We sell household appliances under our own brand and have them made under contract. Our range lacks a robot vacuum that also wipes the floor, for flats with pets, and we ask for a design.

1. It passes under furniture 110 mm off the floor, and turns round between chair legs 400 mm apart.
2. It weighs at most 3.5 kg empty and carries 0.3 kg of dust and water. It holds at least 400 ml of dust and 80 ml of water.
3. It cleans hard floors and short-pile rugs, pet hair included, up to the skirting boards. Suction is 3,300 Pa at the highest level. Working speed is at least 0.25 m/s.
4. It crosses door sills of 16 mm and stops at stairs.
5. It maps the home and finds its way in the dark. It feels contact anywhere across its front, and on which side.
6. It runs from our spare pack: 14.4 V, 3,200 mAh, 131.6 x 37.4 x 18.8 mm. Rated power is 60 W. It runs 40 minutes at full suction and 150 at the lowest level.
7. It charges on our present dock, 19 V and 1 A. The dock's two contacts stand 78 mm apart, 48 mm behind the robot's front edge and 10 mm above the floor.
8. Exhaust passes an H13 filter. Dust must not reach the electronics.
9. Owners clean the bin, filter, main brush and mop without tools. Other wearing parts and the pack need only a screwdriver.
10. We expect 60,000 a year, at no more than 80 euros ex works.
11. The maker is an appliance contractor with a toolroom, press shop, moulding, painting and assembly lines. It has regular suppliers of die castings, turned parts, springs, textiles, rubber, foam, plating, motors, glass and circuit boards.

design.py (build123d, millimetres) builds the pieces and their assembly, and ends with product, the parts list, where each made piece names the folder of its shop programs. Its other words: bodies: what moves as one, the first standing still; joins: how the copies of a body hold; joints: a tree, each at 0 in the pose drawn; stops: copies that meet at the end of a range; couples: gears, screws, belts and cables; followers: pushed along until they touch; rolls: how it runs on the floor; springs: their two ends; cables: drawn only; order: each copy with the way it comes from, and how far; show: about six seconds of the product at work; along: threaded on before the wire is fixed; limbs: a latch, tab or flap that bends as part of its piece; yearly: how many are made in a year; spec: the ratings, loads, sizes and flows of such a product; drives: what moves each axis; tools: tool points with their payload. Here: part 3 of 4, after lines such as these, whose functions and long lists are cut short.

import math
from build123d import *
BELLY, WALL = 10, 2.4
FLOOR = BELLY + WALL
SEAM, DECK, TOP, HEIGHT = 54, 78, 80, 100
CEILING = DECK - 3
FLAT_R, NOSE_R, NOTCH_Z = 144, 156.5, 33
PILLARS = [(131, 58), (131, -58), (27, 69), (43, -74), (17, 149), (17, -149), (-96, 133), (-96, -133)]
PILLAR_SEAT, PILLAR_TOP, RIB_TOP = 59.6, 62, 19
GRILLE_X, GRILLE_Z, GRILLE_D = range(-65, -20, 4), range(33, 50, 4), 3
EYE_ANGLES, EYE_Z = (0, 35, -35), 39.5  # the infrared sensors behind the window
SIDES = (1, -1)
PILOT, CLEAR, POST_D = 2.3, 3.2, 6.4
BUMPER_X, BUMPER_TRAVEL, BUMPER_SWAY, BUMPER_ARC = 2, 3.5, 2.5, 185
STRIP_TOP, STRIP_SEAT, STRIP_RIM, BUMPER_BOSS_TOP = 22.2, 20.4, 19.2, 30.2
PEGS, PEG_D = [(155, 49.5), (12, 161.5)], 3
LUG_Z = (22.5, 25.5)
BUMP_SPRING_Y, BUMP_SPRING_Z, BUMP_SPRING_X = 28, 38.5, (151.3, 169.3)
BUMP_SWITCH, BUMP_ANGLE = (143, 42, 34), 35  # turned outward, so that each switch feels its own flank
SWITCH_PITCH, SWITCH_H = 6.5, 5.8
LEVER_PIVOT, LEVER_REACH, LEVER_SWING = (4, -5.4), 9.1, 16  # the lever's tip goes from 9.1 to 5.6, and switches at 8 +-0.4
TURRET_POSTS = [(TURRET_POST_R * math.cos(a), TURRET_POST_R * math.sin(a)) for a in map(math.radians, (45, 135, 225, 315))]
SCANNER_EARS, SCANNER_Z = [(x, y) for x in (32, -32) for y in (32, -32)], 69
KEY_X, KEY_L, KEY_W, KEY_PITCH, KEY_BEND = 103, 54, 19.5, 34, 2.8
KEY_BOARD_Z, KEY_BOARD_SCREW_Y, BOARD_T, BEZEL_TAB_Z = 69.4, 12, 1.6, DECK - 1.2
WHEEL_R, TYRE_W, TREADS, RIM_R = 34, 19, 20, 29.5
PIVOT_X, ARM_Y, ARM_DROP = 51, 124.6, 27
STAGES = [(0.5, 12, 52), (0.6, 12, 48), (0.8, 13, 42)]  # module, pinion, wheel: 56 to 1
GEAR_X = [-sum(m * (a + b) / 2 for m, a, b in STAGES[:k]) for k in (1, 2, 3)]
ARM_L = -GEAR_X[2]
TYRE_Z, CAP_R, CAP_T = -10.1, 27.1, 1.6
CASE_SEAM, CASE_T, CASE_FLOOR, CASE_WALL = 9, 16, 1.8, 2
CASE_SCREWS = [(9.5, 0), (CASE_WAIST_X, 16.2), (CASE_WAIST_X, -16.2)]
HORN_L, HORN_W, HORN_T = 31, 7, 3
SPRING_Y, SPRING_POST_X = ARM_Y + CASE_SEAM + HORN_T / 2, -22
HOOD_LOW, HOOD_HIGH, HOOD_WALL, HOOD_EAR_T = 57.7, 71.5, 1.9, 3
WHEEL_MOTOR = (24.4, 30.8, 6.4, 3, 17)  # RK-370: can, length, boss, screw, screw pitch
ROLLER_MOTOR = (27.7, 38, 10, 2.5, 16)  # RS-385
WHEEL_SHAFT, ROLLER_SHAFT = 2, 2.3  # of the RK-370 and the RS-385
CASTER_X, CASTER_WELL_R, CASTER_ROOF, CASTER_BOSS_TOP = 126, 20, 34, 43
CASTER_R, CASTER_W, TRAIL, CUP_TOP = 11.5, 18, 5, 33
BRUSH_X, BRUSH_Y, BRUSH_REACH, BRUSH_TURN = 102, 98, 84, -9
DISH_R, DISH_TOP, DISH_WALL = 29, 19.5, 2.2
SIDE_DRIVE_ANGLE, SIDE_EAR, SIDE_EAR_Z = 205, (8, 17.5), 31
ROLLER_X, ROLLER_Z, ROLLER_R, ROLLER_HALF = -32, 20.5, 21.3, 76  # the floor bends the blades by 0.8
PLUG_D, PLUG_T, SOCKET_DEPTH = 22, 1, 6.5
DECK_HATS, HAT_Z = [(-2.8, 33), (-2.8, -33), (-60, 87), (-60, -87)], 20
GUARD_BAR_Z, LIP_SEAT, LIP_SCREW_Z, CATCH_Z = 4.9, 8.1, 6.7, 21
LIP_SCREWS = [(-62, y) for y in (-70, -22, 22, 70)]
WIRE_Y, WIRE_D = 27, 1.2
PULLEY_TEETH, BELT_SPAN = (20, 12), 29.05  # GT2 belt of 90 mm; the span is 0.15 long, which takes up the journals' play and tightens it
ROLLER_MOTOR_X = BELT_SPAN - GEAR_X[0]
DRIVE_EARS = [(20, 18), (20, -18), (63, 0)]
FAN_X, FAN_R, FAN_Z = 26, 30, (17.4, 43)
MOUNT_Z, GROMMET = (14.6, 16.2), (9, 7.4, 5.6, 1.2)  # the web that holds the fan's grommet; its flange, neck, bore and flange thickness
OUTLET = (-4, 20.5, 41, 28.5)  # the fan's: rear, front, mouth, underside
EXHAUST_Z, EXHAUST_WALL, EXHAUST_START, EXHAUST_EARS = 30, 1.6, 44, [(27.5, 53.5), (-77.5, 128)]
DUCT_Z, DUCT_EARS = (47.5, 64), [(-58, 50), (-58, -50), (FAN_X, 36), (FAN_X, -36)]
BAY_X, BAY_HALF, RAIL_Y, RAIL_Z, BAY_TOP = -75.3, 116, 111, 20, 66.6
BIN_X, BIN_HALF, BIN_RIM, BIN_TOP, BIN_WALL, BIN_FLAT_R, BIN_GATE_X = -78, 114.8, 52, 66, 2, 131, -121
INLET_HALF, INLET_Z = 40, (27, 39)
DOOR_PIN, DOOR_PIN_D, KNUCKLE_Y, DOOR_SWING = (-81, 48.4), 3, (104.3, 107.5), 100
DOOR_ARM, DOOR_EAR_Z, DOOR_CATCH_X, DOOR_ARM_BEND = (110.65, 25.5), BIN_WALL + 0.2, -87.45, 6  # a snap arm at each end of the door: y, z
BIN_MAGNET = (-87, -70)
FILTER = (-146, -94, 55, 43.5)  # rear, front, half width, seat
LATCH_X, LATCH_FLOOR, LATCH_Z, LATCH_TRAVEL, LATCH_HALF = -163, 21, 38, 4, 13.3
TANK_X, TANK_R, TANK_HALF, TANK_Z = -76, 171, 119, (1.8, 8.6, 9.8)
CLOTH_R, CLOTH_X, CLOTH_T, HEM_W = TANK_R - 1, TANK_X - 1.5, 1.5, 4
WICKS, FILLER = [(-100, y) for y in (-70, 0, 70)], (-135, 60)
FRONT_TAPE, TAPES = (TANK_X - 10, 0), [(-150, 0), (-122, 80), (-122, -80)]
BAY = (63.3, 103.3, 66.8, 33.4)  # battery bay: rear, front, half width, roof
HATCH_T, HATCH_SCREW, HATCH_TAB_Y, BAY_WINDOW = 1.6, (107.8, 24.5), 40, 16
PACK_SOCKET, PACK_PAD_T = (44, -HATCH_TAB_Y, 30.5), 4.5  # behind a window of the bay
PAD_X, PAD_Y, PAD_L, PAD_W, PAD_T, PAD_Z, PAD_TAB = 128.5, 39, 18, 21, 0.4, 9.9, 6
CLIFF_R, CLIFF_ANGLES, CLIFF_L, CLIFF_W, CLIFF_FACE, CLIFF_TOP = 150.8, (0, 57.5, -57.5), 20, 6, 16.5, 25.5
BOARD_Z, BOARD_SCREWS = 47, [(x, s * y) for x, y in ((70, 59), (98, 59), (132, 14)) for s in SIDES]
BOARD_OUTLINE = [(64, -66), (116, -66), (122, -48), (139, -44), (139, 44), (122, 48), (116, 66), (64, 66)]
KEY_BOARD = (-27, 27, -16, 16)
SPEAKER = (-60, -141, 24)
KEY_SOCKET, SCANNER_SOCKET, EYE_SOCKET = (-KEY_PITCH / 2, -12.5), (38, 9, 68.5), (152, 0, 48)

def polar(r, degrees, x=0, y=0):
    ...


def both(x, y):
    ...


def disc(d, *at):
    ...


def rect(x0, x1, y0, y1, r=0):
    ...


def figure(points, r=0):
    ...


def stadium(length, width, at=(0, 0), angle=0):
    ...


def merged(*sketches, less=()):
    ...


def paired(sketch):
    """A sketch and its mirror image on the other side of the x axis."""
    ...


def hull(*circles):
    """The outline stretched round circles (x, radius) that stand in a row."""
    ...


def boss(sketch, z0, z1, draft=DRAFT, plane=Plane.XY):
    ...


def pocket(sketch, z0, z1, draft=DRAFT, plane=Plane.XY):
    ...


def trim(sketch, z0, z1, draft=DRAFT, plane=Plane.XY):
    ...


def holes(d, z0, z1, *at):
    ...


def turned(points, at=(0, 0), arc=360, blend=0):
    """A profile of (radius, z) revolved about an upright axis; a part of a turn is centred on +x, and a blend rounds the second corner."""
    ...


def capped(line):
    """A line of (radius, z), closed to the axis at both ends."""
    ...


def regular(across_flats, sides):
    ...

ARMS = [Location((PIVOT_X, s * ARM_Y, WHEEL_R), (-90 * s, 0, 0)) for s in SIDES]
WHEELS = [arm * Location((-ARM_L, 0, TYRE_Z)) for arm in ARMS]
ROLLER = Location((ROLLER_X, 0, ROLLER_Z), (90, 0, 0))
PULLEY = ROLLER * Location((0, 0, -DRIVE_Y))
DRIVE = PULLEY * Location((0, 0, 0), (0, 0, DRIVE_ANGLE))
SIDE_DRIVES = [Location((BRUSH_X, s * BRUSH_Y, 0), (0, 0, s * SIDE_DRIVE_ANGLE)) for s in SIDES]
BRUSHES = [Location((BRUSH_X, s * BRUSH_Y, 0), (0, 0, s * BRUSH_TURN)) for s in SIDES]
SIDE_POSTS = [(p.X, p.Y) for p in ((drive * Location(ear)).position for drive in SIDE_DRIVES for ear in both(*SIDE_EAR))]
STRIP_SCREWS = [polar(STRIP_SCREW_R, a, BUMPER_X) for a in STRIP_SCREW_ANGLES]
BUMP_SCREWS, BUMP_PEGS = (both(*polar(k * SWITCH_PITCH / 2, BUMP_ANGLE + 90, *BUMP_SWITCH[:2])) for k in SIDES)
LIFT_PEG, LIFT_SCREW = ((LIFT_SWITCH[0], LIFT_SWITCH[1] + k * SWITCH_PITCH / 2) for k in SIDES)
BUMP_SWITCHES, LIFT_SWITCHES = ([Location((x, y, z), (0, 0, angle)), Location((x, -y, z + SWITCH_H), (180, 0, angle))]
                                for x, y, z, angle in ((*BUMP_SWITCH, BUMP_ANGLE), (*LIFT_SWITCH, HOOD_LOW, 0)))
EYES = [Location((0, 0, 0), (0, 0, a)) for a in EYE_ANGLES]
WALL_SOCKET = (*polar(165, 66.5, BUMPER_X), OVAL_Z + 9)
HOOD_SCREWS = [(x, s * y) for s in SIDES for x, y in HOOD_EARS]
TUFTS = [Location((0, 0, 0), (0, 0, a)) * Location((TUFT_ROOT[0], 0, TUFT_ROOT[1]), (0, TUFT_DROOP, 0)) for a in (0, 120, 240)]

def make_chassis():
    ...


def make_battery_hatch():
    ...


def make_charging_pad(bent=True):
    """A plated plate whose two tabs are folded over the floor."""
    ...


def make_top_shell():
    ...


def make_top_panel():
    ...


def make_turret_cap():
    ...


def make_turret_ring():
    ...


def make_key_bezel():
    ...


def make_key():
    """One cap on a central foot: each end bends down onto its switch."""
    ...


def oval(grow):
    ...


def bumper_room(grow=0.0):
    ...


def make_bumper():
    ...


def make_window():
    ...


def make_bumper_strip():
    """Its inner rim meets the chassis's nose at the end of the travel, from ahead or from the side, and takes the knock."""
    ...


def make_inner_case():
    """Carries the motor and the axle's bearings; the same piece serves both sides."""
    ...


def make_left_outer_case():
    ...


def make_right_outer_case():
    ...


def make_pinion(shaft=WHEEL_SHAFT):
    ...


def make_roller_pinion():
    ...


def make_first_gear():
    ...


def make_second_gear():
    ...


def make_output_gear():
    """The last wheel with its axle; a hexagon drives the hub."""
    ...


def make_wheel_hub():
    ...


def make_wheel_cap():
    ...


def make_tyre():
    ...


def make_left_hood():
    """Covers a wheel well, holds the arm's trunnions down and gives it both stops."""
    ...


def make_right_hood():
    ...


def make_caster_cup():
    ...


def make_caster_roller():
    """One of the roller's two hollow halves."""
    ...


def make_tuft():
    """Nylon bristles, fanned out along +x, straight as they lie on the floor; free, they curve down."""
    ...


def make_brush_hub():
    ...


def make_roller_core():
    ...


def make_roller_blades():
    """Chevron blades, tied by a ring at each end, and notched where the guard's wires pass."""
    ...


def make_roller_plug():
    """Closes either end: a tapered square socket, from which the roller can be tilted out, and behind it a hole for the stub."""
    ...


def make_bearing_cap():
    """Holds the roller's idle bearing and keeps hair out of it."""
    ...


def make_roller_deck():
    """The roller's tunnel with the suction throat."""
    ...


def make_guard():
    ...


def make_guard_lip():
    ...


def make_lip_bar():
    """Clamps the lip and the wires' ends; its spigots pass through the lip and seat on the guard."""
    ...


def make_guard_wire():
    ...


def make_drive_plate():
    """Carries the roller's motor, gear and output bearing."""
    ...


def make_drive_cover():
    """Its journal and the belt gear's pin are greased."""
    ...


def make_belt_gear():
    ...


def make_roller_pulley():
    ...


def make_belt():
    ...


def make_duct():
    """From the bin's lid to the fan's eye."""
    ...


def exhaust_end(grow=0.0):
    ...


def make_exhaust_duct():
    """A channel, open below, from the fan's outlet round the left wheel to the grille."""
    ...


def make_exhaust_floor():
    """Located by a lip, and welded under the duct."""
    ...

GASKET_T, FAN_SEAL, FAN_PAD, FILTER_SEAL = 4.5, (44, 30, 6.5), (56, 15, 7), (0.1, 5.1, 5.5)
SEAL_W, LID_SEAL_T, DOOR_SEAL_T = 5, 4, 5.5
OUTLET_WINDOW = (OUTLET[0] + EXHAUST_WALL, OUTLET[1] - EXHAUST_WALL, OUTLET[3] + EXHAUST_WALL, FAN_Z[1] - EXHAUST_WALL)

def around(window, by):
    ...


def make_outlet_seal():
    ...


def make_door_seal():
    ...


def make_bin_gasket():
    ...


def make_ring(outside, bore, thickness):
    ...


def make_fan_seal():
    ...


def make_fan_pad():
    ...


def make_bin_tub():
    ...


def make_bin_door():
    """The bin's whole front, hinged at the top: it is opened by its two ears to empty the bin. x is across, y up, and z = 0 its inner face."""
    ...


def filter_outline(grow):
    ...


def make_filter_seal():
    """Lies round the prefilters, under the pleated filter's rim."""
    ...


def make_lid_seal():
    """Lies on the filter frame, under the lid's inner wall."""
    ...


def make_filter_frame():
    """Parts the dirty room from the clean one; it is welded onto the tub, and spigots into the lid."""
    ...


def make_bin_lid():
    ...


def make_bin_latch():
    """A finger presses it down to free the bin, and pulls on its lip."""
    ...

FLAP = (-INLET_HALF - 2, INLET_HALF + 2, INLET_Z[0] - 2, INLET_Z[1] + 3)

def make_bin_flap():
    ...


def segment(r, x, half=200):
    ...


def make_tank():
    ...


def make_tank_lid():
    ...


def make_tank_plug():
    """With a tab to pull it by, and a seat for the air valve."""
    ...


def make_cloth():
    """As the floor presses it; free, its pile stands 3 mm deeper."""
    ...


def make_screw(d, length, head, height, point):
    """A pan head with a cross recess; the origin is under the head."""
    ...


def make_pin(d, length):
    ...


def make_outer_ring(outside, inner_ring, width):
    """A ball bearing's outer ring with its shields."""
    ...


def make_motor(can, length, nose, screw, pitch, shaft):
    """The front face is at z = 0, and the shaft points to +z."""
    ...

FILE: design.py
def make_rotor(length, tail, shaft):
    with BuildPart() as p:
        boss(disc(shaft), -length - tail, 5.8, 0)
        pocket(rect(shaft / 2 - 0.25, 2, -2, 2), 2, 6, 0)
    return p.part


def make_encoder_board():
    can, length = WHEEL_MOTOR[:2]
    with BuildPart() as p:
        boss(disc(can - 0.4), -length - 1.4, -length - 2.6, 0)
        boss(rect(-11, -8, -2, 2), -length - 2.6, -length - 5.5, 0)  # Hall sensor
        boss(rect(7.8, 11, -4.5, 4.5), -length - 2.6, -length - 7, 0)  # keyed socket
        holes(4, -40, 0)
        pocket(paired(rect(-1.25, 1.25, can / 2 - 3.45, can / 2 - 2.85)), -40, 0, 0)
    return p.part


def make_side_drive():
    top = DISH_TOP + DISH_WALL
    with BuildPart() as p:
        boss(hull((0, 10.5), (21, 14)), top, SIDE_EAR_Z + 2, 0)
        boss(stadium(2 * SIDE_EAR[1] + 7, 7, (SIDE_EAR[0], 0), 90), SIDE_EAR_Z, SIDE_EAR_Z + 2, 0)
        boss(disc(21, (21, 0)), SIDE_EAR_Z + 2, 56, 0)
        boss(disc(6, (21, 0)), 56, 57.5, 0)
        holes(6.06, top, top + 8)
        holes(CLEAR, top, 40, *both(*SIDE_EAR))
    return p.part


def make_side_spindle():
    with BuildPart() as p:
        boss(disc(6), 17, DISH_TOP + DISH_WALL + 7.9, 0)
        boss(regular(4, 4), 11.5, 17, 0)
        holes(2, 11.5, 16.5)
    return p.part


def make_fan():
    """It stands on foam; its spigot passes through the grommet, so that the screw touches the chassis only through rubber."""
    z0, z1 = FAN_Z
    rear, front, mouth, underside = OUTLET
    foot = MOUNT_Z[0] - GROMMET[3]
    with BuildPart() as p:
        boss(disc(2 * FAN_R), z0, z1, 0)
        boss(rect(rear - FAN_X, front - FAN_X, 0, mouth), underside, z1, 0)
        boss(disc(GROMMET[2] + 0.1), z0, foot, 0)
        pocket(disc(50, (-2, 0)), z0 + 2, z1 - 2, 0)
        pocket(rect(*OUTLET_WINDOW).moved(Location((-FAN_X, 0))), -5, -mouth, 0, Plane.XZ)
        boss(disc(26), z0 + 1, 28, 0)
        holes(28, z1 - 3, z1)
        holes(3.04, 25, 29)
        holes(PILOT, foot, foot + 10)
    return p.part


def make_grommet():
    (flange, neck, bore, lip), (z0, z1) = GROMMET, MOUNT_Z
    with BuildPart() as p:
        add(turned([(d / 2, z) for d, z in ((bore, z0 - lip), (flange, z0 - lip), (flange, z0), (neck, z0), (neck, z1), (flange, z1), (neck, z1 + lip), (bore, z1 + lip))]))
    return p.part


def make_grille_seal():
    """A foam strip, laid round the exhaust duct's curved end."""
    window = (GRILLE_X[0] - 3.8, GRILLE_X[-1] + 2.5, GRILLE_Z[0] - 2, GRILLE_Z[-1] + 1.5)
    with BuildPart() as p:
        boss(merged(rect(*around(window, GASKET_T)), less=[rect(*window)]), -140, -180, 0, Plane.XZ)
        add(exhaust_end(GASKET_T), mode=Mode.INTERSECT)
        add(exhaust_end(0.02), mode=Mode.SUBTRACT)
    return p.part


def make_air_valve():
    """A duckbill: it lets air into the tank only while the cloth sucks, so a soaked cloth draws no more."""
    with BuildPart() as p:
        add(turned([(0.7, 0), (2, 0), (2, -0.6), (1.4, -0.6), (1.4, -4), (0, -4), (0, -2), (0.7, -2)]))
        trim(figure([(-3, 1), (-3, -0.8), (-0.3, -4), (0.3, -4), (3, -0.8), (3, 1)]), -3, 3, 0, Plane.XZ)
    return p.part


def make_binding():
    """The cloth's hem, which stands up round the tank's edge."""
    with BuildPart() as p:
        boss(segment(CLOTH_R + HEM_W, CLOTH_X + HEM_W), 0, 2 * CLOTH_T, 0)
        pocket(segment(CLOTH_R, CLOTH_X), 0, CLOTH_T, 0)
        pocket(segment(TANK_R + 0.3, TANK_X + 0.3), CLOTH_T, 2 * CLOTH_T, 0)
    return p.part


def make_impeller():
    with BuildPart() as p:
        boss(disc(3), 25, 29, 0)
        boss(disc(44), 28.6, 30, 0)
        with PolarLocations(16.5, 9):
            boss(stadium(13, 1, (0, 0), -50), 30, 39, 0)
        boss(merged(disc(44), less=[disc(27)]), 39, 40.2, 0)
    return p.part


def make_scanner_base():
    with BuildPart() as p:
        boss(hull((0, 35), (48, 14)).rotate(Axis.Z, 90), 65, 72.5, 0)
        boss(merged(*[stadium(98, 7.5, (0, 0), a) for a in (45, 135)]), SCANNER_Z - 2, SCANNER_Z, 0)
        boss(disc(24.4, (0, 48)), 65, 52, 0)  # belt motor
        boss(disc(20), 72.5, 80, 0)  # bearing and coil
        boss(rect(30, SCANNER_SOCKET[0], SCANNER_SOCKET[1] - 4.5, SCANNER_SOCKET[1] + 4.5), SCANNER_SOCKET[2] - 2.5, SCANNER_SOCKET[2] + 2.5, 0)  # keyed socket
        holes(CLEAR, 60, 75, *SCANNER_EARS)
    return p.part


def make_scanner_head():
    with BuildPart() as p:
        add(turned(capped([(31, 72.7), (31, 73.5), (30, 74.3), (31, 75.1), (31, 93.5), (29, 95.5)])))
        holes(20.06, 72, 80.1)
        pocket(merged(disc(6, (-12, 88)), disc(9, (12, 88))), 32, 23, 0, Plane.YZ)  # laser and lens
    return p.part


def make_battery():
    """Four 18650 cells, two by two, and their protection board, in a sleeve."""
    with BuildPart() as p:
        boss(stadium(37.4, 18.8, (0, 9.4)), -65.8, 65.8, 0, Plane.XZ)
    return p.part


def make_pack_socket():
    """Its two flanges straddle the cradle's wall; the origin is between them."""
    with BuildPart() as p:
        boss(rect(-4.95, 4.95, -2.65, 2.65), -9, 8, 0, Plane.YZ)
        for k in SIDES:
            boss(rect(-6.2, 6.2, -2.65, 2.65), k * 0.85, k * 2, 0, Plane.YZ)
        pocket(merged(rect(-4.1, 4.1, -1.5, 1.5), rect(-1, 1, 0, 2)), 8, 1, 0, Plane.YZ)  # keyed mouth
    return p.part


def make_pack_plug():
    with BuildPart() as p:
        boss(merged(rect(-4.11, 4.11, -1.51, 1.51), rect(-1, 1, 0, 2)), 1, 8, 0, Plane.YZ)
        boss(rect(-4.95, 4.95, -2.65, 2.65), 8, 15, 0, Plane.YZ)
    return p.part


def make_block(x, y, z):
    with BuildPart() as p:
        boss(rect(-x / 2, x / 2, -y / 2, y / 2), 0, z, 0)
    return p.part


def make_filter(z0, z1, pleats=False):
    with BuildPart() as p:
        boss(filter_outline(-0.1 if pleats else -FILTER_SEAL[1] - 0.1), z0, z1, 0)
        if pleats:
            pocket(merged(*[rect(FILTER[0] + 5, FILTER[1] - 5, y - 1.2, y + 1.2) for y in range(-48, 49, 4)]), z1, z0 + 1, 6)
    return p.part


def make_switch():
    with BuildPart() as p:
        boss(rect(-1.5, 5, -6.4, 6.4), 0, SWITCH_H, 0)
        holes(2.1, 0, SWITCH_H, *both(0, SWITCH_PITCH / 2))
        pocket(merged(disc(1.26, LEVER_PIVOT), rect(LEVER_PIVOT[0], 5, -5.9, -4.8)), 0.85, SWITCH_H - 0.85, 0)
    return p.part


def make_switch_lever():
    (x, y), reach = LEVER_PIVOT, LEVER_REACH
    blade = figure([(x, y - 0.15), (5.6, y - 0.15), (reach, 6.5), (reach, 8.6), (reach - 0.3, 8.6), (reach - 0.3, 6.55), (5.35, y + 0.15), (x, y + 0.15)])
    with BuildPart() as p:
        boss(merged(disc(1.2, LEVER_PIVOT), blade), 0.9, SWITCH_H - 0.9, 0)
    return p.part


def make_cliff_sensor():
    with BuildPart() as p:
        boss(stadium(CLIFF_L - 0.2, CLIFF_W - 0.2, (0, 0), 90), CLIFF_FACE, CLIFF_TOP, 0.55)
        boss(stadium(CLIFF_L + 3, CLIFF_W - 0.3, (0, 0), 90), CLIFF_TOP, CLIFF_TOP + 4, 0)
        holes(3.6, CLIFF_FACE, CLIFF_FACE + 1, *both(0, 4))
    return p.part


def make_wall_sensor():
    with BuildPart() as p:
        boss(oval(1.4), -145, -170, 0, Plane.XZ)
        add(bumper_room(), mode=Mode.INTERSECT)
        with BuildPart():
            boss(oval(-0.2), -145, -170, 0, Plane.XZ)
            add(bumper_room(1.6), mode=Mode.INTERSECT)
        add(bumper_room(-4), mode=Mode.SUBTRACT)
        boss(rect(-1.6, 2.5, -3, 3).rotate(Axis.Z, 66.5).moved(Location(WALL_SOCKET[:2])), WALL_SOCKET[2] - 6, WALL_SOCKET[2], 0)  # keyed socket
    return p.part


def make_front_sensor():
    """Stands in a notch of the chassis's nose, and looks out through bumper and window."""
    x, _, top = EYE_SOCKET
    with BuildPart() as p:
        boss(merged(rect(x - 2, NOSE_R + 1, -5.55, 5.55), rect(NOSE_R + 0.1, NOSE_R + 5, -10, 10)), NOTCH_Z, top - 4, 0)
        boss(rect(x - 2, x + 2, -4.5, 4.5), top - 4, top, 0)  # keyed socket
        pocket(disc(4, *[(y, EYE_Z) for y in (-6, 0, 6)]), NOSE_R + 5, NOSE_R + 3.5, 0, Plane.YZ)
    return p.part


def make_speaker():
    with BuildPart() as p:
        add(turned([(0, -5), (7, -5), (7, -2), (12.4, -1), (12.4, 0), (14.2, 0), (14.2, 1.4), (12.6, 1.4), (5, 0), (0, 0.8)]))
    return p.part


def make_main_board():
    with BuildPart() as p:
        boss(figure(BOARD_OUTLINE), 0, BOARD_T, 0)
        holes(CLEAR, 0, BOARD_T, *BOARD_SCREWS)
    return p.part


def make_key_board():
    with BuildPart() as p:
        boss(rect(*KEY_BOARD), 0, BOARD_T, 0)
        holes(2.4, 0, BOARD_T, *both(0, KEY_BOARD_SCREW_Y))
    return p.part


def make_arm_spring():
    return make_ring(7, 5.2, PIVOT_X - HORN_W / 2 - SPRING_POST_X)


def make_bumper_spring():
    return make_ring(6, 5.1, BUMP_SPRING_X[1] - BUMP_SPRING_X[0])


def make_latch_spring():
    return make_ring(8.4, 7.2, LATCH_Z - LATCH_FLOOR - 2)


def up(x, y, z):
    """A screw that is driven from below."""
    return Location((x, y, z), (180, 0, 0))


def along_x(x, y, z):
    return Location((x, y, z)) * Plane.YZ.location


if __name__ == "__main__":
    long_screw = make_screw(2.9, 9.5, 5.5, 2.4, 2.3)
    small_screw, long_small_screw = make_screw(2.2, 6.5, 4.2, 1.8, 1.8), make_screw(2.2, 9.5, 4.2, 1.8, 1.8)
    inner_case, pinion, first_gear, second_gear, output_gear = make_inner_case(), make_pinion(), make_first_gear(), make_second_gear(), make_output_gear()
    hub, cap, tyre, brush_hub, tuft, plug, wire = make_wheel_hub(), make_wheel_cap(), make_tyre(), make_brush_hub(), make_tuft(), make_roller_plug(), make_guard_wire()
    wheel_motor, wheel_rotor, encoder, magnet = make_motor(*WHEEL_MOTOR, WHEEL_SHAFT), make_rotor(WHEEL_MOTOR[1], 8.6, WHEEL_SHAFT), make_encoder_board(), make_ring(14, 1.98, 2.5)
    axle_inner, axle_outer, hub_inner, hub_outer = make_ring(12.9, 10, 5), make_outer_ring(19, 12.9, 5), make_ring(10.6, 8, 5), make_outer_ring(16, 10.6, 5)
    gear_pin, wheel_motor_screw, roller_motor_screw, brush_screw = make_pin(2, 14), make_screw(3, 5, 5.6, 2.4, 0.4), make_screw(2.5, 5, 5, 2.1, 0.3), make_screw(2, 5, 4, 1.6, 0.25)
    side_drive, spindle, switch, cliff, pad = make_side_drive(), make_side_spindle(), make_switch(), make_cliff_sensor(), make_charging_pad()
    lever, arm_spring, bumper_spring = make_switch_lever(), make_arm_spring(), make_bumper_spring()
    switch_screw, front_sensor, washer = make_screw(2, 10, 3.8, 1.66, 1.6), make_front_sensor(), make_ring(9, 3.2, 0.8)
    wick, tape, roller_half, drive_screw = make_pin(6, 3), make_block(20, 50, TANK_Z[0] - CLOTH_T), make_caster_roller(), make_screw(2.9, 13, 5.5, 2.4, 2.3)
    caster, caster_axle = Location((CASTER_X, 0, 0)), Location((CASTER_X + TRAIL, 0, CASTER_R), (90, 0, 0))
    idle_end = Location((ROLLER_X, ROLLER_HALF + 2.5, ROLLER_Z), (-90, 0, 0))
    fan, keys, origin = Location((FAN_X, 0, 0)), Location((KEY_X, 0, 0)), Location()
    door, fan_foot = along_x(BIN_X - BIN_WALL, 0, 0), MOUNT_Z[0] - GROMMET[3] - 0.8
    at = lambda frame, *place: frame * Location(place)
    assembly = Compound(children=[
        origin * make_chassis(),  # Chassis-1

        origin * make_top_shell(),  # Top shell-1
        Location((0, 0, DECK)) * make_top_panel(),  # Top panel-1
        origin * make_turret_cap(),  # Turret cap-1
        origin * make_turret_ring(),  # Turret ring-1
        keys * make_key_bezel(),  # Key bezel-1
        keys * make_key(),  # Key-1
        at(keys, 0, 0, KEY_BOARD_Z) * make_key_board(),  # Key board-1
        origin * make_scanner_base(),  # Scanner base-1
        origin * make_scanner_head(),  # Scanner head-1
        *[up(x, y, PILLAR_SEAT) * long_screw for x, y in PILLARS],  # Shell screw
        *[up(x, y, CEILING) * long_small_screw for x, y in TURRET_POSTS],  # Turret screw
        *[up(x, y, SCANNER_Z - 2) * long_screw for x, y in SCANNER_EARS],  # Scanner screw
        *[up(x, y, KEY_BOARD_Z) * small_screw for x, y in both(KEY_X, KEY_BOARD_SCREW_Y)],  # Key board screw
        origin * make_bumper(),  # Bumper-1
        origin * make_window(),  # Infrared window-1
        origin * make_bumper_strip(),  # Bumper strip-1
        origin * make_wall_sensor(),  # Wall sensor-1
        *[place * front_sensor for place in EYES],  # Front sensor
        *[up(x, y, STRIP_SEAT) * small_screw for x, y in STRIP_SCREWS],  # Strip screw
        *[along_x(BUMP_SPRING_X[0], s * BUMP_SPRING_Y, BUMP_SPRING_Z) * bumper_spring for s in SIDES],  # Bumper spring
        *[place * switch for place in BUMP_SWITCHES],  # Bump switch
        *[place * lever for place in BUMP_SWITCHES],  # Bump switch lever
        *[Location((x, y, BUMP_SWITCH[2] + SWITCH_H)) * switch_screw for x, y in BUMP_SCREWS],  # Bump switch screw
        *[arm * inner_case for arm in ARMS],  # Inner case
        ARMS[0] * make_left_outer_case(),  # Left outer case-1
        ARMS[1] * make_right_outer_case(),  # Right outer case-1
        *[arm * wheel_motor for arm in ARMS],  # Wheel motor
        *[arm * wheel_rotor for arm in ARMS],  # Wheel rotor
        *[arm * encoder for arm in ARMS],  # Encoder board
        *[at(arm, 0, 0, -WHEEL_MOTOR[1] - 6.6) * magnet for arm in ARMS],  # Encoder magnet
        *[arm * pinion for arm in ARMS],  # Pinion
        *[at(arm, GEAR_X[0], 0, 0) * first_gear for arm in ARMS],  # First gear
        *[at(arm, GEAR_X[1], 0, 0) * second_gear for arm in ARMS],  # Second gear
        *[at(arm, -ARM_L, 0, 0) * output_gear for arm in ARMS],  # Output gear
        *[at(arm, x, 0, 1) * gear_pin for arm in ARMS for x in GEAR_X[:2]],  # Gear pin
        *[at(arm, -ARM_L, 0, 0.2) * axle_inner for arm in ARMS],  # Axle bearing inner
        *[at(arm, -ARM_L, 0, 0.2) * axle_outer for arm in ARMS],  # Axle bearing outer
        *[at(arm, -ARM_L, 0, -5.8) * hub_inner for arm in ARMS],  # Hub bearing inner
        *[at(arm, -ARM_L, 0, -5.8) * hub_outer for arm in ARMS],  # Hub bearing outer
        *[at(arm, x, y, CASE_FLOOR) * wheel_motor_screw for arm in ARMS for x, y in both(0, WHEEL_MOTOR[4] / 2)],  # Wheel motor screw
        *[at(arm, x, y, 11.8) * long_small_screw for arm in ARMS for x, y in CASE_SCREWS],  # Case screw
        *[wheel * hub for wheel in WHEELS],  # Wheel hub
        *[wheel * tyre for wheel in WHEELS],  # Tyre
        *[wheel * cap for wheel in WHEELS],  # Wheel cap
        *[wheel * up(0, 0, -3.9) * long_screw for wheel in WHEELS],  # Hub screw
        origin * make_left_hood(),  # Left hood-1
        origin * make_right_hood(),  # Right hood-1
        *[Location((x, y, WHEEL_R + HOOD_EAR_T)) * long_screw for x, y in HOOD_SCREWS],  # Hood screw
        *[along_x(SPRING_POST_X, s * SPRING_Y, WHEEL_R + HORN_L) * arm_spring for s in SIDES],  # Arm spring
        *[place * switch for place in LIFT_SWITCHES],  # Lift switch
        *[place * lever for place in LIFT_SWITCHES],  # Lift switch lever
        *[Location((x, y, HOOD_LOW + SWITCH_H)) * switch_screw for x, y in both(*LIFT_SCREW)],  # Lift switch screw
        caster * make_caster_cup(),  # Caster cup-1
        *[caster_axle * Rotation(turn, 0, 0) * roller_half for turn in (0, 180)],  # Caster roller
        at(caster_axle, 0, 0, -15) * make_pin(2, 30),  # Caster axle-1
        at(caster, 0, 0, CUP_TOP - 7.9) * make_pin(4, 16),  # Caster stem-1
        *[place * side_drive for place in SIDE_DRIVES],  # Side gearmotor
        *[place * spindle for place in BRUSHES],  # Side spindle
        *[Location((x, y, SIDE_EAR_Z + 2)) * long_screw for x, y in SIDE_POSTS],  # Gearmotor screw
        *[place * brush_hub for place in BRUSHES],  # Brush hub
        *[place * arm * tuft for place in BRUSHES for arm in TUFTS],  # Bristle tuft
        *[place * up(0, 0, 9.8) * brush_screw for place in BRUSHES],  # Brush screw
        origin * make_roller_deck(),  # Roller deck-1
        *[Location((x, y, HAT_Z + 2)) * long_screw for x, y in DECK_HATS],  # Deck screw
        ROLLER * make_roller_core(),  # Roller core-1
        ROLLER * make_roller_blades(),  # Roller blades-1
        *[ROLLER * Location((0, 0, s * (ROLLER_HALF + PLUG_T)), (90 + 90 * s, 0, 0)) * plug for s in SIDES],  # Roller plug
        at(idle_end, 0, 0, -15) * make_pin(3, 20),  # Roller stub-1
        at(idle_end, 0, 0, 0.5) * make_ring(4.3, 3, 3),  # Idle bearing inner-1
        at(idle_end, 0, 0, 0.5) * make_outer_ring(7, 4.3, 3),  # Idle bearing outer-1
        idle_end * make_bearing_cap(),  # Bearing cap-1
        DRIVE * make_drive_plate(),  # Drive plate-1
        DRIVE * make_drive_cover(),  # Drive cover-1
        at(DRIVE, ROLLER_MOTOR_X, 0, 0) * make_motor(*ROLLER_MOTOR, ROLLER_SHAFT),  # Roller motor-1
        at(DRIVE, ROLLER_MOTOR_X, 0, 0) * make_rotor(ROLLER_MOTOR[1], 1, ROLLER_SHAFT),  # Roller rotor-1
        at(DRIVE, ROLLER_MOTOR_X, 0, 0) * make_roller_pinion(),  # Roller pinion-1
        *[at(DRIVE, x, y, 2) * roller_motor_screw for x, y in both(ROLLER_MOTOR_X, ROLLER_MOTOR[4] / 2)],  # Roller motor screw
        at(DRIVE, BELT_SPAN, 0, 0) * make_belt_gear(),  # Belt gear-1
        at(DRIVE, BELT_SPAN, 0, 0.95) * gear_pin,  # Belt gear pin-1
        PULLEY * make_roller_pulley(),  # Roller pulley-1
        DRIVE * make_belt(),  # Belt-1
        at(DRIVE, 0, 0, -3) * make_ring(11.5, 10, 4),  # Drive bearing inner-1
        at(DRIVE, 0, 0, -3) * make_outer_ring(15, 11.5, 4),  # Drive bearing outer-1
        *[at(DRIVE, x, y, 4) * drive_screw for x, y in DRIVE_EARS[:2]],  # Drive screw
        at(DRIVE, *DRIVE_EARS[2], 4) * long_screw,  # Cover screw-1
        origin * make_guard(),  # Guard-1
        origin * make_guard_lip(),  # Guard lip-1
        origin * make_lip_bar(),  # Lip bar-1
        *[Location((0, s * WIRE_Y, 0)) * wire for s in SIDES],  # Guard wire
        *[up(x, y, LIP_SCREW_Z) * small_screw for x, y in LIP_SCREWS],  # Lip screw
        fan * make_fan(),  # Fan-1
        fan * make_impeller(),  # Impeller-1
        at(fan, 0, 0, FLOOR) * make_fan_pad(),  # Fan pad-1
        at(fan, 0, 0, FAN_Z[1]) * make_fan_seal(),  # Fan seal-1
        fan * make_grommet(),  # Fan grommet-1
        at(fan, 0, 0, fan_foot) * washer,  # Fan washer-1
        up(FAN_X, 0, fan_foot) * long_screw,  # Fan screw-1
        Location((0, OUTLET[2] + GASKET_T, 0), (90, 0, 0)) * make_outlet_seal(),  # Outlet seal-1
        origin * make_exhaust_duct(),  # Exhaust duct-1
        origin * make_exhaust_floor(),  # Exhaust floor-1
        origin * make_grille_seal(),  # Grille seal-1
        *[Location((x, y, EXHAUST_Z + 2)) * long_screw for x, y in EXHAUST_EARS],  # Exhaust screw
        origin * make_duct(),  # Duct-1
        *[Location((x, y, DUCT_Z[0] + 2)) * long_screw for x, y in DUCT_EARS],  # Duct screw
        along_x(BAY_X - GASKET_T, 0, 0) * make_bin_gasket(),  # Bin gasket-1
        origin * make_bin_tub(),  # Bin tub-1
        origin * make_filter_frame(),  # Filter frame-1
        origin * make_bin_lid(),  # Bin lid-1
        origin * make_filter(FILTER[3], FILTER[3] + 1),  # Mesh prefilter-1
        origin * make_filter(FILTER[3] + 1, FILTER[3] + 4),  # Foam filter-1
        Location((0, 0, FILTER[3])) * make_filter_seal(),  # Filter seal-1
        origin * make_filter(FILTER[3] + 4, FILTER[3] + 14, True),  # Pleated filter-1
        Location((0, 0, SEAM)) * make_lid_seal(),  # Lid seal-1
        Location((*BIN_MAGNET, SEAM)) * make_pin(6, 3),  # Bin magnet-1
        Location((BAY_X + WALL, BIN_MAGNET[1], BELLY + 0.6), (0, -0.55, 0)) * Location((1.52, 0, 32)) * make_block(3, 10, 11),  # Bin sensor-1
        door * make_bin_door(),  # Bin door-1
        at(door, 0, 0, -DOOR_SEAL_T) * make_door_seal(),  # Door seal-1
        at(door, 0, 0, -0.5) * make_bin_flap(),  # Bin flap-1
        origin * make_bin_latch(),  # Bin latch-1
        Location((LATCH_X, 0, LATCH_FLOOR + 2)) * make_latch_spring(),  # Latch spring-1
        Location((LATCH_X, 0, LATCH_FLOOR - 0.8)) * washer,  # Latch washer-1
        up(LATCH_X, 0, LATCH_FLOOR - 0.8) * long_screw,  # Latch screw-1
        origin * make_tank(),  # Tank-1
        origin * make_tank_lid(),  # Tank lid-1
        Location(FILLER) * make_tank_plug(),  # Tank plug-1
        Location((*FILLER, TANK_Z[2])) * make_air_valve(),  # Air valve-1
        *[Location((x, y, CLOTH_T)) * wick for x, y in WICKS],  # Wick
        *[Location((x, y, CLOTH_T)) * tape for x, y in TAPES],  # Hook tape
        Location((*FRONT_TAPE, CLOTH_T)) * make_block(20, 280, TANK_Z[0] - CLOTH_T),  # Front tape-1
        origin * make_cloth(),  # Cloth-1
        origin * make_binding(),  # Cloth binding-1
        Location(((BAY[0] + BAY[1]) / 2, 0, BELLY + HATCH_T)) * make_battery(),  # Battery-1
        Location(((BAY[0] + BAY[1]) / 2, 0, BAY[3] - PACK_PAD_T)) * make_block(18, 100, PACK_PAD_T),  # Battery pad-1
        Location(PACK_SOCKET) * make_pack_socket(),  # Pack socket-1
        Location(PACK_SOCKET) * make_pack_plug(),  # Pack plug-1
        origin * make_battery_hatch(),  # Battery hatch-1
        *[up(x, y, 12.6) * small_screw for x, y in both(*HATCH_SCREW)],  # Hatch screw
        *[Location((PAD_X, s * PAD_Y, PAD_Z)) * pad for s in SIDES],  # Charging pad
        *[Location((*polar(CLIFF_R, a), 0), (0, 0, a)) * cliff for a in CLIFF_ANGLES],  # Drop sensor
        Location(SPEAKER) * make_speaker(),  # Speaker-1
        Location((0, 0, BOARD_Z)) * make_main_board(),  # Main board-1
        *[Location((x, y, BOARD_Z + BOARD_T)) * long_screw for x, y in BOARD_SCREWS],  # Board screw
    ])


# ---------------------------------------------------------------- Product

def made(name, material, finish, **more):
    return {name: {"folder": name.lower().replace(" ", "_"), "material": material, "finish": finish, **more}}


def bought(name, what, finish=None, material=None, grams=None, **more):
    given = {"finish": finish, "material": material, "grams": grams}
    return {name: {"bought": what, **{k: v for k, v in given.items() if v}, **more}}


def copies(name, *numbers):
    return [f"{name}-{n}" for n in numbers]


def every(name, count, first=1):
    return copies(name, *range(first, first + count))


def put(what, way, travel, **more):
    return {"put": [what] if isinstance(what, str) else what, "from": list(way), "travel": travel, **more}


def tapped(d, pitch, places, z0, z1):
    return [{"male": False, "d": d, "pitch": pitch, "from": [x, y, z0], "to": [x, y, z1]} for x, y in places]


def spot(frame, *place):
    return list((frame * Location(place)).position)


BLACK, GREY, ORANGE, SMOKE, WHITE = "#1c1c1e plastic", "#3a3b3e plastic", "#f26a21 plastic", "#55565a plastic", "white plastic"
UP, DOWN, FORE, AFT, LEFT, RIGHT = (0, 0, 1), (0, 0, -1), (1, 0, 0), (-1, 0, 0), (0, 1, 0), (0, -1, 0)
WHEEL_MOTOR_NAME = "DC motor RK-370, 12 V 3 W, 4800 rpm"
ROLLER_MOTOR_NAME = "DC motor RS-385, 14.4 V 12 W, 8600 rpm"
SIDE_DRIVE_NAME = "DC gear motor 14.4 V 1 W, 50:1, 160 rpm"
FAN_NAME = "brushless DC fan motor with scroll and driver, 14.4 V 40 W, 3300 Pa"
SCANNER_NAME = "laser distance scanner 5 V 2 W, with belt motor"
SWITCH_NAME = "lever detector switch with sliding contacts, 30 V 0.1 A, 0.3 N, stroke 3.5, switching at 1.1 +-0.4"
THIN_BEARING_NAME = "sealed thin-section ball bearing 6700, 10 x 15 x 4"

pieces = {
    **made("Chassis", "PC-ABS", GREY), **made("Top shell", "PC-ABS", GREY), **made("Top panel", "PC", BLACK),
    **made("Turret cap", "ABS", BLACK), **made("Turret ring", "ABS", "chrome"), **made("Key bezel", "ABS", "chrome"),
    **made("Key", "PC", BLACK, flexible=True), **made("Key board", "FR4", "green"), **made("Main board", "FR4", "green"),
    **made("Bumper", "PC-ABS", SMOKE), **made("Infrared window", "PC", "#2b2c2f plastic"), **made("Bumper strip", "ABS", GREY),
    **made("Bumper spring", "spring steel", "steel"), **made("Arm spring", "spring steel", "steel"), **made("Latch spring", "stainless steel 304", "steel"),
    **made("Inner case", "PA6-GF30", GREY), **made("Left outer case", "PA6-GF30", GREY), **made("Right outer case", "PA6-GF30", GREY),
    **made("Pinion", "acetal (POM)", WHITE), **made("First gear", "PA6", WHITE), **made("Second gear", "acetal (POM)", WHITE), **made("Output gear", "PA6", WHITE),
    **made("Wheel hub", "ABS", BLACK), **made("Tyre", "TPU", "#2a2a2c rubber"), **made("Wheel cap", "ABS", GREY),
    **made("Left hood", "ABS", BLACK), **made("Right hood", "ABS", BLACK),
    **made("Caster cup", "acetal (POM)", ORANGE), **made("Caster roller", "PA6", BLACK),
    **made("Brush hub", "PA6", ORANGE), **made("Roller deck", "ABS", BLACK), **made("Roller core", "ABS", ORANGE), **made("Roller blades", "TPE", "black rubber"),
    **made("Roller plug", "ABS", ORANGE), **made("Bearing cap", "acetal (POM)", BLACK), **made("Drive plate", "PA6-GF30", BLACK), **made("Drive cover", "PA6-GF30", BLACK),
    **made("Roller pinion", "acetal (POM)", WHITE), **made("Belt gear", "PA6", WHITE), **made("Roller pulley", "acetal (POM)", WHITE),
    **made("Guard", "ABS", ORANGE), **made("Guard lip", "TPE", "black rubber"), **made("Lip bar", "ABS", ORANGE), **made("Guard wire", "stainless steel 304", "steel"),
    **made("Fan pad", "foam", "black foam"), **made("Fan seal", "foam", "black foam"), **made("Duct", "ABS", BLACK), **made("Bin gasket", "foam", "black foam"),
    **made("Outlet seal", "foam", "black foam"), **made("Exhaust duct", "ABS", BLACK), **made("Exhaust floor", "ABS", BLACK),
    **made("Bin door", "PC", SMOKE), **made("Door seal", "foam", "black foam"), **made("Lid seal", "foam", "black foam"),
    **made("Bin tub", "PC", SMOKE), **made("Filter frame", "PC", SMOKE), **made("Bin lid", "PC", SMOKE), **made("Bin flap", "rubber EPDM", "black rubber"),
    **made("Filter seal", "foam", "black foam"), **made("Bin latch", "acetal (POM)", ORANGE), **made("Tank", "ABS", GREY), **made("Tank lid", "ABS", GREY), **made("Tank plug", "silicone", "#f26a21 rubber"),
    **made("Cloth", "fabric", "#f2793a fabric"), **made("Battery hatch", "ABS", GREY), **made("Charging pad", "brass C260", "nickel", set=True),
    **bought("Scanner base", SCANNER_NAME, BLACK, "ABS", 110), **bought("Scanner head", SCANNER_NAME, BLACK, "ABS", 60),
    **bought("Wall sensor", "time-of-flight sensor module 3.3 V", "#0c0c0d plastic", "PC", 4),
    **bought("Front sensor", "infrared dock receiver and obstacle sensor module 3.3 V", BLACK, "PC", 5),
    **bought("Drop sensor", "infrared drop sensor module 3.3 V", "#0c0c0d plastic", "PC", 3),
    **bought("Bin sensor", "magnetic switch module 3.3 V, 1.5 mT", BLACK, "PC", 0.5), **bought("Bin magnet", "MAGNET 6x3"),
    **bought("Bump switch", SWITCH_NAME, BLACK, "PBT-GF30", 0.6), **bought("Bump switch lever", SWITCH_NAME, "steel", "stainless spring steel 301", 0.1),
    **bought("Lift switch", SWITCH_NAME, BLACK, "PBT-GF30", 0.6), **bought("Lift switch lever", SWITCH_NAME, "steel", "stainless spring steel 301", 0.1),
    **bought("Wheel motor", WHEEL_MOTOR_NAME, "zinc steel", "steel", 55, threads=tapped(3, 0.5, both(0, WHEEL_MOTOR[4] / 2), 0, -4)),
    **bought("Wheel rotor", WHEEL_MOTOR_NAME, "steel", "steel"),
    **bought("Roller motor", ROLLER_MOTOR_NAME, "zinc steel", "steel", 88, threads=tapped(2.5, 0.45, both(0, ROLLER_MOTOR[4] / 2), 0, -4)),
    **bought("Roller rotor", ROLLER_MOTOR_NAME, "steel", "steel"),
    **bought("Encoder board", "Hall sensor encoder board 3.3 V for RK-370", "green", "FR4", 2), **bought("Encoder magnet", "eight-pole plastic-bonded ferrite encoder disc 14 x 2.5, press-on", BLACK, "ferrite", 1.5),
    **bought("Side gearmotor", SIDE_DRIVE_NAME, BLACK, "PA6", 52), **bought("Side spindle", SIDE_DRIVE_NAME, "steel", "steel", 4, threads=tapped(2, 0.4, [(0, 0)], 11.5, 16.5)),
    **bought("Fan", FAN_NAME, BLACK, "PBT-GF30", 135), **bought("Impeller", FAN_NAME, WHITE, "PBT-GF30", 30),
    **bought("Battery", "lithium-ion pack 4S1P 18650, 14.4 V 3200 mAh, with protection board and thermistor", "blue plastic", "PVC", 205),
    **bought("Battery pad", "self-adhesive foam pad 100 x 18 x 4.5", "black foam", "foam", 1),
    **bought("Pack socket", "keyed three-way panel socket, 3 mm pitch, 12 A", WHITE, "PA6", 1.2), **bought("Pack plug", "keyed three-way plug, 3 mm pitch, 12 A", WHITE, "PA6", 0.9),
    **bought("Speaker", "speaker 28 mm, 8 ohm 1 W", BLACK, "steel", 7), **bought("Belt", "toothed belt GT2-90, 6 wide", "black rubber", "rubber", 0.9),
    **bought("Bristle tuft", "nylon bristle tuft 64 long", BLACK, "PA6", 0.6, flexible=True),
    **bought("Mesh prefilter", "framed nylon mesh 100 x 42", WHITE, "PA6", 4), **bought("Foam filter", "open-cell filter foam 100 x 42 x 3", "black foam", "foam", 1),
    **bought("Pleated filter", "pleated H13 filter 110 x 52 x 10", WHITE, "card", 16),
    **bought("Wick", "felt wick 6 x 3", "white felt", "felt", 0.1), **bought("Hook tape", "self-adhesive hook-and-loop tape 20 x 50", "black fabric", "fabric", 0.5),
    **bought("Front tape", "self-adhesive hook-and-loop tape 20 x 280", "black fabric", "fabric", 2.8), **bought("Cloth binding", "polyester binding tape, 720 long", "#f2793a fabric", "fabric", 2),
    **bought("Air valve", "silicone duckbill valve 4 x 4, opening at 0.4 kPa", "white rubber", "silicone", 0.03),
    **bought("Fan grommet", "soft rubber grommet 5.6 x 9, for a 7.4 hole", "black rubber", "rubber EPDM", 0.15), **bought("Grille seal", "self-adhesive foam strip 4.5 x 4.5, 160 long", "black foam", "foam", 0.2),
    **bought("Axle bearing inner", "BEARING 6800"), **bought("Axle bearing outer", "BEARING 6800"),
    **bought("Hub bearing inner", "BEARING 688"), **bought("Hub bearing outer", "BEARING 688"),
    **bought("Drive bearing inner", THIN_BEARING_NAME, "steel", "steel", 0.7), **bought("Drive bearing outer", THIN_BEARING_NAME, "steel", "steel", 1.2),
    **bought("Idle bearing inner", "BEARING 683"), **bought("Idle bearing outer", "BEARING 683"),
    **bought("Gear pin", "ISO2338 2x14"), **bought("Belt gear pin", "ISO2338 2x14"),
    **bought("Caster axle", "half-length grooved pin ISO 8745, 2 x 30", "steel", "stainless steel 303", 0.7),
    **bought("Caster stem", "stainless parallel pin ISO 2338, 4 x 16", "steel", "stainless steel 303", 1.6),
    **bought("Roller stub", "half-length grooved pin ISO 8745, 3 x 20", "steel", "stainless steel 303", 1.1),
    # The machine screws come with a locking patch
    **bought("Wheel motor screw", "ISO7045 M3x5"), **bought("Roller motor screw", "ISO7045 M2.5x5"), **bought("Brush screw", "ISO7045 M2x5"),
    **bought("Latch washer", "wide washer ISO 7093, M3", "steel", "stainless steel 304", 0.35), **bought("Fan washer", "wide washer ISO 7093, M3", "steel", "stainless steel 304", 0.35),
    **bought("Drive screw", "TAPPING 2.9x13"),
    **{f"{use} switch screw": {"bought": "TAPPING 2x10"} for use in ("Bump", "Lift")},
    **{f"{use} screw": {"bought": "TAPPING 2.9x9.5"} for use in ("Shell", "Scanner", "Hub", "Hood", "Gearmotor", "Deck", "Cover", "Fan", "Duct", "Exhaust", "Latch", "Board")},
    **{f"{use} screw": {"bought": "TAPPING 2.2x9.5"} for use in ("Turret", "Case")},
    **{f"{use} screw": {"bought": "TAPPING 2.2x6.5"} for use in ("Key board", "Strip", "Hatch", "Lip")},
}

bodies, joints, couples, followers, joins, stops, springs, drives, order = {"frame": ["Chassis-1"]}, [], [], [], [], [], [], [], []


def hinge(name, on, members, place, axis, **more):
    bodies[name] = members
    joints.append({"name": name, "type": "hinge", "on": on, "moves": name, "at": list(place), "axis": list(axis), **more})


def slide(name, on, members, place, axis, travel, **more):
    bodies[name] = members
    joints.append({"name": name, "type": "slide", "on": on, "moves": name, "at": list(place), "axis": list(axis), "range": travel, **more})


# Wheel modules and side brushes
for n, side, s, arm in zip((1, 2), ("left", "right"), SIDES, ARMS):
    my = lambda name: f"{name}-{n}"
    two = lambda name: every(name, 2, 2 * n - 1)
    out, inward = (0, s, 0), (0, -s, 0)
    inner_rings, outer_rings = ([my(f"{place} bearing {ring}") for place in ("Axle", "Hub")] for ring in ("inner", "outer"))
    outer_case, hood = f"{side.title()} outer case-1", f"{side.title()} hood-1"
    case_screws, tufts = every("Case screw", 3, 3 * n - 2), every("Bristle tuft", 3, 3 * n - 2)
    hinge(f"{side} arm", "frame", [my("Inner case"), outer_case, my("Wheel motor"), my("Encoder board"), *two("Gear pin"), *outer_rings, *two("Wheel motor screw"), *case_screws],
          spot(arm, 0, 0, 0), RIGHT, range=[0, ARM_DROP], lifted=True)
    hinge(f"{side} wheel", f"{side} arm", [my("Output gear"), my("Wheel hub"), my("Tyre"), my("Wheel cap"), my("Hub screw"), *inner_rings], spot(arm, -ARM_L, 0, TYRE_Z), LEFT)
    hinge(f"{side} second gear", f"{side} arm", [my("Second gear")], spot(arm, GEAR_X[1], 0, 8), LEFT)
    hinge(f"{side} first gear", f"{side} arm", [my("First gear")], spot(arm, GEAR_X[0], 0, 5), LEFT)
    hinge(f"{side} rotor", f"{side} arm", [my("Wheel rotor"), my("Pinion"), my("Encoder magnet")], spot(arm, 0, 0, 0), LEFT)
    hinge(f"{side} brush", "frame", [my("Side spindle"), my("Brush hub"), my("Brush screw"), *tufts], (BRUSH_X, s * BRUSH_Y, DISH_TOP), (0, 0, -s))
    # Each switch's own spring keeps its lever out, toward the bumper's finger or the horn's lug
    for use, place, presser in (("Bump", BUMP_SWITCHES[n - 1], "Bumper-1"), ("Lift", LIFT_SWITCHES[n - 1], outer_case)):
        lever, name = my(f"{use} switch lever"), f"{side} {use.lower()} lever"
        hinge(name, "frame", [lever], spot(place, *LEVER_PIVOT, SWITCH_H / 2), [round(v) for v in place.z_axis.direction], range=[0, LEVER_SWING])
        followers.append({"joint": name, "between": [lever, presser], "toward": -1})
    train = [("wheel", "Output gear"), ("second gear", "Second gear"), ("first gear", "First gear"), ("rotor", "Pinion")]
    for (driver, wheel), (follower, pinion_name), (_, small, large) in zip(train, train[1:], STAGES[::-1]):
        couples.append({"follows": f"{side} {follower}", "drive": f"{side} {driver}", "ratio": -large / small, "between": [my(pinion_name), my(wheel)]})
    stops += [{"joint": f"{side} arm", "at": end, "between": [outer_case, hood]} for end in (0, ARM_DROP)]
    springs.append({"copy": my("Arm spring"), "from": ["frame", [SPRING_POST_X, s * SPRING_Y, WHEEL_R + HORN_L]], "to": [f"{side} arm", [PIVOT_X - HORN_W / 2, s * SPRING_Y, WHEEL_R + HORN_L]]})
    drives += [{"joint": f"{side} wheel", "by": [my("Wheel motor"), my("Wheel rotor")], "rated": 0.2, "peak": 0.8, "speed": 510},
               {"joint": f"{side} brush", "by": [my("Side gearmotor"), my("Side spindle")], "rated": 0.03, "peak": 0.12, "speed": 960}]
    joins += [[my("Pinion"), my("Wheel rotor"), "press"], [my("Encoder magnet"), my("Wheel rotor"), "press"], [my("Encoder board"), my("Wheel motor"), "solder"],
              *[[ring, my("Inner case"), "press"] for ring in outer_rings], *[[ring, my("Output gear"), "press"] for ring in inner_rings],
              [my("Tyre"), my("Wheel hub"), "overmould"], [my("Wheel cap"), my("Wheel hub"), "snap"], *[[my("Brush hub"), one, "overmould"] for one in tufts],
              [my("Charging pad"), "Chassis-1", "stake"]]
    order += [
        {"group": f"{side} wheel", "steps": [{"put": [my("Wheel hub")]}, put(my("Tyre"), inward, 25)]},
        {"group": f"{side} brush", "steps": [{"put": [my("Brush hub")]}, *[put(one, (BRUSHES[n - 1] * place).x_axis.direction, 10) for one, place in zip(tufts, TUFTS)]]},
        {"group": f"{side} module", "steps": [
            {"put": [my("Inner case")]},
            put([outer_rings[0], inner_rings[0]], out, 15), put([outer_rings[1], inner_rings[1]], inward, 15),
            put([my("Wheel motor"), my("Wheel rotor")], inward, 20), put(two("Wheel motor screw"), out, 20), put(my("Pinion"), out, 15),
            put(my("Encoder board"), inward, 15), put(my("Encoder magnet"), inward, 15), put(two("Gear pin"), out, 20),
            put(my("First gear"), out, 20), put(my("Second gear"), out, 20), put(my("Output gear"), out, 30), put(outer_case, out, 20), put(case_screws, out, 20),
            put(f"@{side} wheel", inward, 25), put(my("Hub screw"), inward, 20), put(my("Wheel cap"), inward, 15)]}]

# Caster, roller, fan, scanner, bumper and bin
hinge("caster swivel", "frame", ["Caster cup-1", "Caster stem-1", "Caster axle-1"], (CASTER_X, 0, CUP_TOP), UP)
hinge("caster roller", "caster swivel", every("Caster roller", 2), (CASTER_X + TRAIL, 0, CASTER_R), LEFT)
# The roller turns with the wheels: it throws dirt rearward, up the lip and into the throat
hinge("roller", "frame", ["Roller core-1", "Roller blades-1", *every("Roller plug", 2), "Roller stub-1", "Idle bearing inner-1", "Roller pulley-1", "Drive bearing inner-1"], spot(ROLLER, 0, 0, 0), LEFT)
hinge("belt gear", "frame", ["Belt gear-1"], spot(DRIVE, BELT_SPAN, 0, 6), LEFT)
hinge("roller rotor", "frame", ["Roller rotor-1", "Roller pinion-1"], spot(DRIVE, ROLLER_MOTOR_X, 0, 0), LEFT)
hinge("fan", "frame", ["Impeller-1"], (FAN_X, 0, 28), DOWN)
hinge("scanner", "frame", ["Scanner head-1"], (0, 0, DECK), UP)
# The bumper also floats 2.5 to either side, which presses the switch on the side that is hit by 2.6 and frees the other; only the slide is listed
slide("bumper", "frame", ["Bumper-1", "Infrared window-1", "Bumper strip-1", "Wall sensor-1", *every("Strip screw", 10)], (*PEGS[0], LUG_Z[0]), AFT, [0, BUMPER_TRAVEL])
slide("bin", "frame", ["Bin tub-1", "Filter frame-1", "Bin lid-1", "Mesh prefilter-1", "Foam filter-1", "Filter seal-1", "Pleated filter-1", "Lid seal-1", "Bin magnet-1", "Latch spring-1"], (BIN_X, 0, RAIL_Z), AFT, [0, 110],
      comes_out=True, after={"latch": LATCH_TRAVEL})
slide("latch", "bin", ["Bin latch-1", "Latch washer-1", "Latch screw-1"], (LATCH_X, 0, LATCH_Z), DOWN, [0, LATCH_TRAVEL])
hinge("door", "bin", ["Bin door-1", "Door seal-1", "Bin flap-1"], (DOOR_PIN[0], 0, DOOR_PIN[1]), RIGHT, range=[0, DOOR_SWING], holds_by=["Bin door-1", "Bin tub-1"],
      after={"latch": LATCH_TRAVEL, "bin": 110, "left door catch": DOOR_ARM_BEND, "right door catch": DOOR_ARM_BEND})
limbs = [*[{"name": f"{name} key", "of": "Key-1", "box": [[min(3 * s, 27 * s), -10, 73], [max(3 * s, 27 * s), 10, 81]], "at": [KEY_X + 3 * s, 0, TOP - 0.3], "axis": [0, s, 0], "range": [0, KEY_BEND]}
           for name, s in zip(("power", "home"), SIDES)],
         {"name": "flap", "of": "Bin flap-1", "box": [[FLAP[0] - 1, FLAP[2] - 1, -1], [FLAP[1] + 1, INLET_Z[1] + 1, 2]], "at": [BIN_X - BIN_WALL - 0.4, 0, INLET_Z[1] + 1], "axis": list(LEFT),
          "range": [0, 40], "holds_by": "load"},
         *[{"name": f"{side} door catch", "of": "Bin door-1", "box": [[s * DOOR_ARM[0] - 2, DOOR_ARM[1] - 4, -12], [s * DOOR_ARM[0] + 2, DOOR_ARM[1] + 4, BIN_WALL]],
            "at": [BIN_X, s * (DOOR_ARM[0] + 0.7), DOOR_ARM[1]], "axis": [0, 0, -s], "range": [0, DOOR_ARM_BEND]} for side, s in zip(("left", "right"), SIDES)]]
couples += [{"follows": "belt gear", "drive": "roller", "between": ["Belt gear-1", "Roller pulley-1"], "belt": "Belt-1"},
            {"follows": "roller rotor", "drive": "belt gear", "ratio": -STAGES[0][2] / STAGES[0][1], "between": ["Roller pinion-1", "Belt gear-1"]}]
stops += [*[{"joint": "bumper", "at": end, "between": ["Bumper strip-1", "Chassis-1"]} for end in (0, BUMPER_TRAVEL)],
          *[{"joint": limb["name"], "at": KEY_BEND, "between": [limb["name"], "Top shell-1"]} for limb in limbs[:2]],
          {"joint": "door", "at": DOOR_SWING, "between": ["Bin door-1", "Filter frame-1"]},
          {"joint": "latch", "at": 0, "between": ["Latch washer-1", "Bin tub-1"]}, {"joint": "latch", "at": LATCH_TRAVEL, "between": ["Bin latch-1", "Bin tub-1"]}]
springs += [*[{"copy": f"Bumper spring-{n}", "from": ["frame", [BUMP_SPRING_X[0], s * BUMP_SPRING_Y, BUMP_SPRING_Z]], "to": ["bumper", [BUMP_SPRING_X[1], s * BUMP_SPRING_Y, BUMP_SPRING_Z]]}
              for n, s in zip((1, 2), SIDES)],
            {"copy": "Latch spring-1", "from": ["bin", [LATCH_X, 0, LATCH_FLOOR + 2]], "to": ["latch", [LATCH_X, 0, LATCH_Z]]}]

drives += [{"joint": "roller", "by": ["Roller motor-1", "Roller rotor-1"], "rated": 0.07, "peak": 0.16, "speed": 7200},
           {"joint": "fan", "by": ["Fan-1", "Impeller-1"], "rated": 0.015, "peak": 0.02, "speed": 108000},
           {"joint": "scanner", "by": ["Scanner base-1", "Scanner head-1"], "rated": 0.003, "peak": 0.01, "speed": 1800}]
joins += [
    ["Top panel-1", "Top shell-1", "glue"], ["Key bezel-1", "Top shell-1", "glue"], ["Turret ring-1", "Turret cap-1", "glue"],
    ["Infrared window-1", "Bumper-1", "glue"], ["Wall sensor-1", "Bumper-1", "glue"],
    *[[sensor, "Chassis-1", "glue"] for sensor in (*every("Drop sensor", 3), *every("Front sensor", 3), "Bin sensor-1")], ["Speaker-1", "Chassis-1", "glue"], ["Battery pad-1", "Chassis-1", "glue"],
    ["Pack socket-1", "Chassis-1", "glue"], ["Pack plug-1", "Pack socket-1", "press"],  # the plug is held by its contacts and a small latch
    ["Caster roller-1", "Caster roller-2", "weld"], ["Caster stem-1", "Caster cup-1", "press"], ["Caster axle-1", "Caster cup-1", "press"],
    ["Roller blades-1", "Roller core-1", "overmould"], *[[one, "Roller core-1", "glue"] for one in every("Roller plug", 2)], ["Roller stub-1", "Roller plug-2", "press"],
    ["Idle bearing inner-1", "Roller stub-1", "press"], ["Idle bearing outer-1", "Bearing cap-1", "press"], ["Roller pinion-1", "Roller rotor-1", "press"],
    ["Drive bearing outer-1", "Drive plate-1", "press"], ["Drive bearing inner-1", "Roller pulley-1", "press"],
    ["Guard-1", "Chassis-1", "snap"],
    *[[seal, "Fan-1", "glue"] for seal in ("Fan seal-1", "Outlet seal-1")], ["Fan grommet-1", "Chassis-1", "snap"], ["Fan grommet-1", "Fan-1", "press"],
    ["Exhaust floor-1", "Exhaust duct-1", "weld"], ["Grille seal-1", "Exhaust duct-1", "glue"], ["Bin gasket-1", "Roller deck-1", "glue"],
    ["Filter frame-1", "Bin tub-1", "weld"], ["Bin lid-1", "Bin tub-1", "snap"], *[[one, "Filter frame-1", "glue"] for one in ("Filter seal-1", "Lid seal-1", "Bin magnet-1")],
    *[[one, "Bin door-1", "glue"] for one in ("Door seal-1", "Bin flap-1")], ["Air valve-1", "Tank plug-1", "press"], ["Cloth binding-1", "Cloth-1", "sew"],
    ["Tank lid-1", "Tank-1", "weld"], ["Tank plug-1", "Tank lid-1", "press"], *[[one, "Tank-1", "press"] for one in every("Wick", 3)], ["Tank-1", "Chassis-1", "snap"],
    *[join for one in (*every("Hook tape", 3), "Front tape-1") for join in ([one, "Tank-1", "glue"], [one, "Cloth-1", "sew"])]]  # the cloth clings to the hook tape and peels off for washing
TILT = math.radians(12)  # the roller goes in driven end first, and is swung up
order += [
    {"group": "roller", "steps": [
        {"put": ["Roller core-1"]}, put("Roller blades-1", LEFT, 155), put("Roller plug-1", RIGHT, 20), put("Roller plug-2", LEFT, 20), put("Roller stub-1", LEFT, 25),
        put(["Idle bearing inner-1", "Idle bearing outer-1"], LEFT, 15), put("Bearing cap-1", LEFT, 15)]},
    {"group": "roller drive", "steps": [
        {"put": ["Drive plate-1"]}, put(["Drive bearing inner-1", "Drive bearing outer-1"], LEFT, 15), put(["Roller motor-1", "Roller rotor-1"], LEFT, 20),
        put(every("Roller motor screw", 2), RIGHT, 15), put("Roller pinion-1", RIGHT, 15), put("Belt gear pin-1", RIGHT, 15), put("Belt gear-1", RIGHT, 20),
        put("Roller pulley-1", RIGHT, 25), put("Belt-1", RIGHT, 15), put("Drive cover-1", RIGHT, 20), put("Cover screw-1", RIGHT, 20)]},
    {"group": "deck", "steps": [{"put": ["Roller deck-1"]}, put("@roller drive", RIGHT, 60), put(every("Drive screw", 2), RIGHT, 25)]},
    {"group": "guard", "steps": [{"put": ["Guard-1"]}, put(every("Guard wire", 2), UP, 25), put("Guard lip-1", UP, 25), put("Lip bar-1", UP, 20), put(every("Lip screw", 4), DOWN, 15)]},
    {"group": "caster roller", "steps": [{"put": ["Caster roller-1"]}, put("Caster roller-2", LEFT, 10)]},
    {"group": "caster", "steps": [{"put": ["Caster cup-1"]}, put("@caster roller", DOWN, 30), put("Caster axle-1", LEFT, 40), put("Caster stem-1", UP, 30)]},
    {"group": "top", "steps": [
        {"put": ["Top shell-1"]}, put("Top panel-1", UP, 10), put("Key-1", UP, 15), put("Key bezel-1", UP, 10), put("Key board-1", DOWN, 25), put(every("Key board screw", 2), DOWN, 20),
        put("Turret cap-1", UP, 20), put(every("Turret screw", 4), DOWN, 20), put("Turret ring-1", UP, 15),
        put(["Scanner base-1", "Scanner head-1"], DOWN, 50), put(every("Scanner screw", 4), DOWN, 20)]},
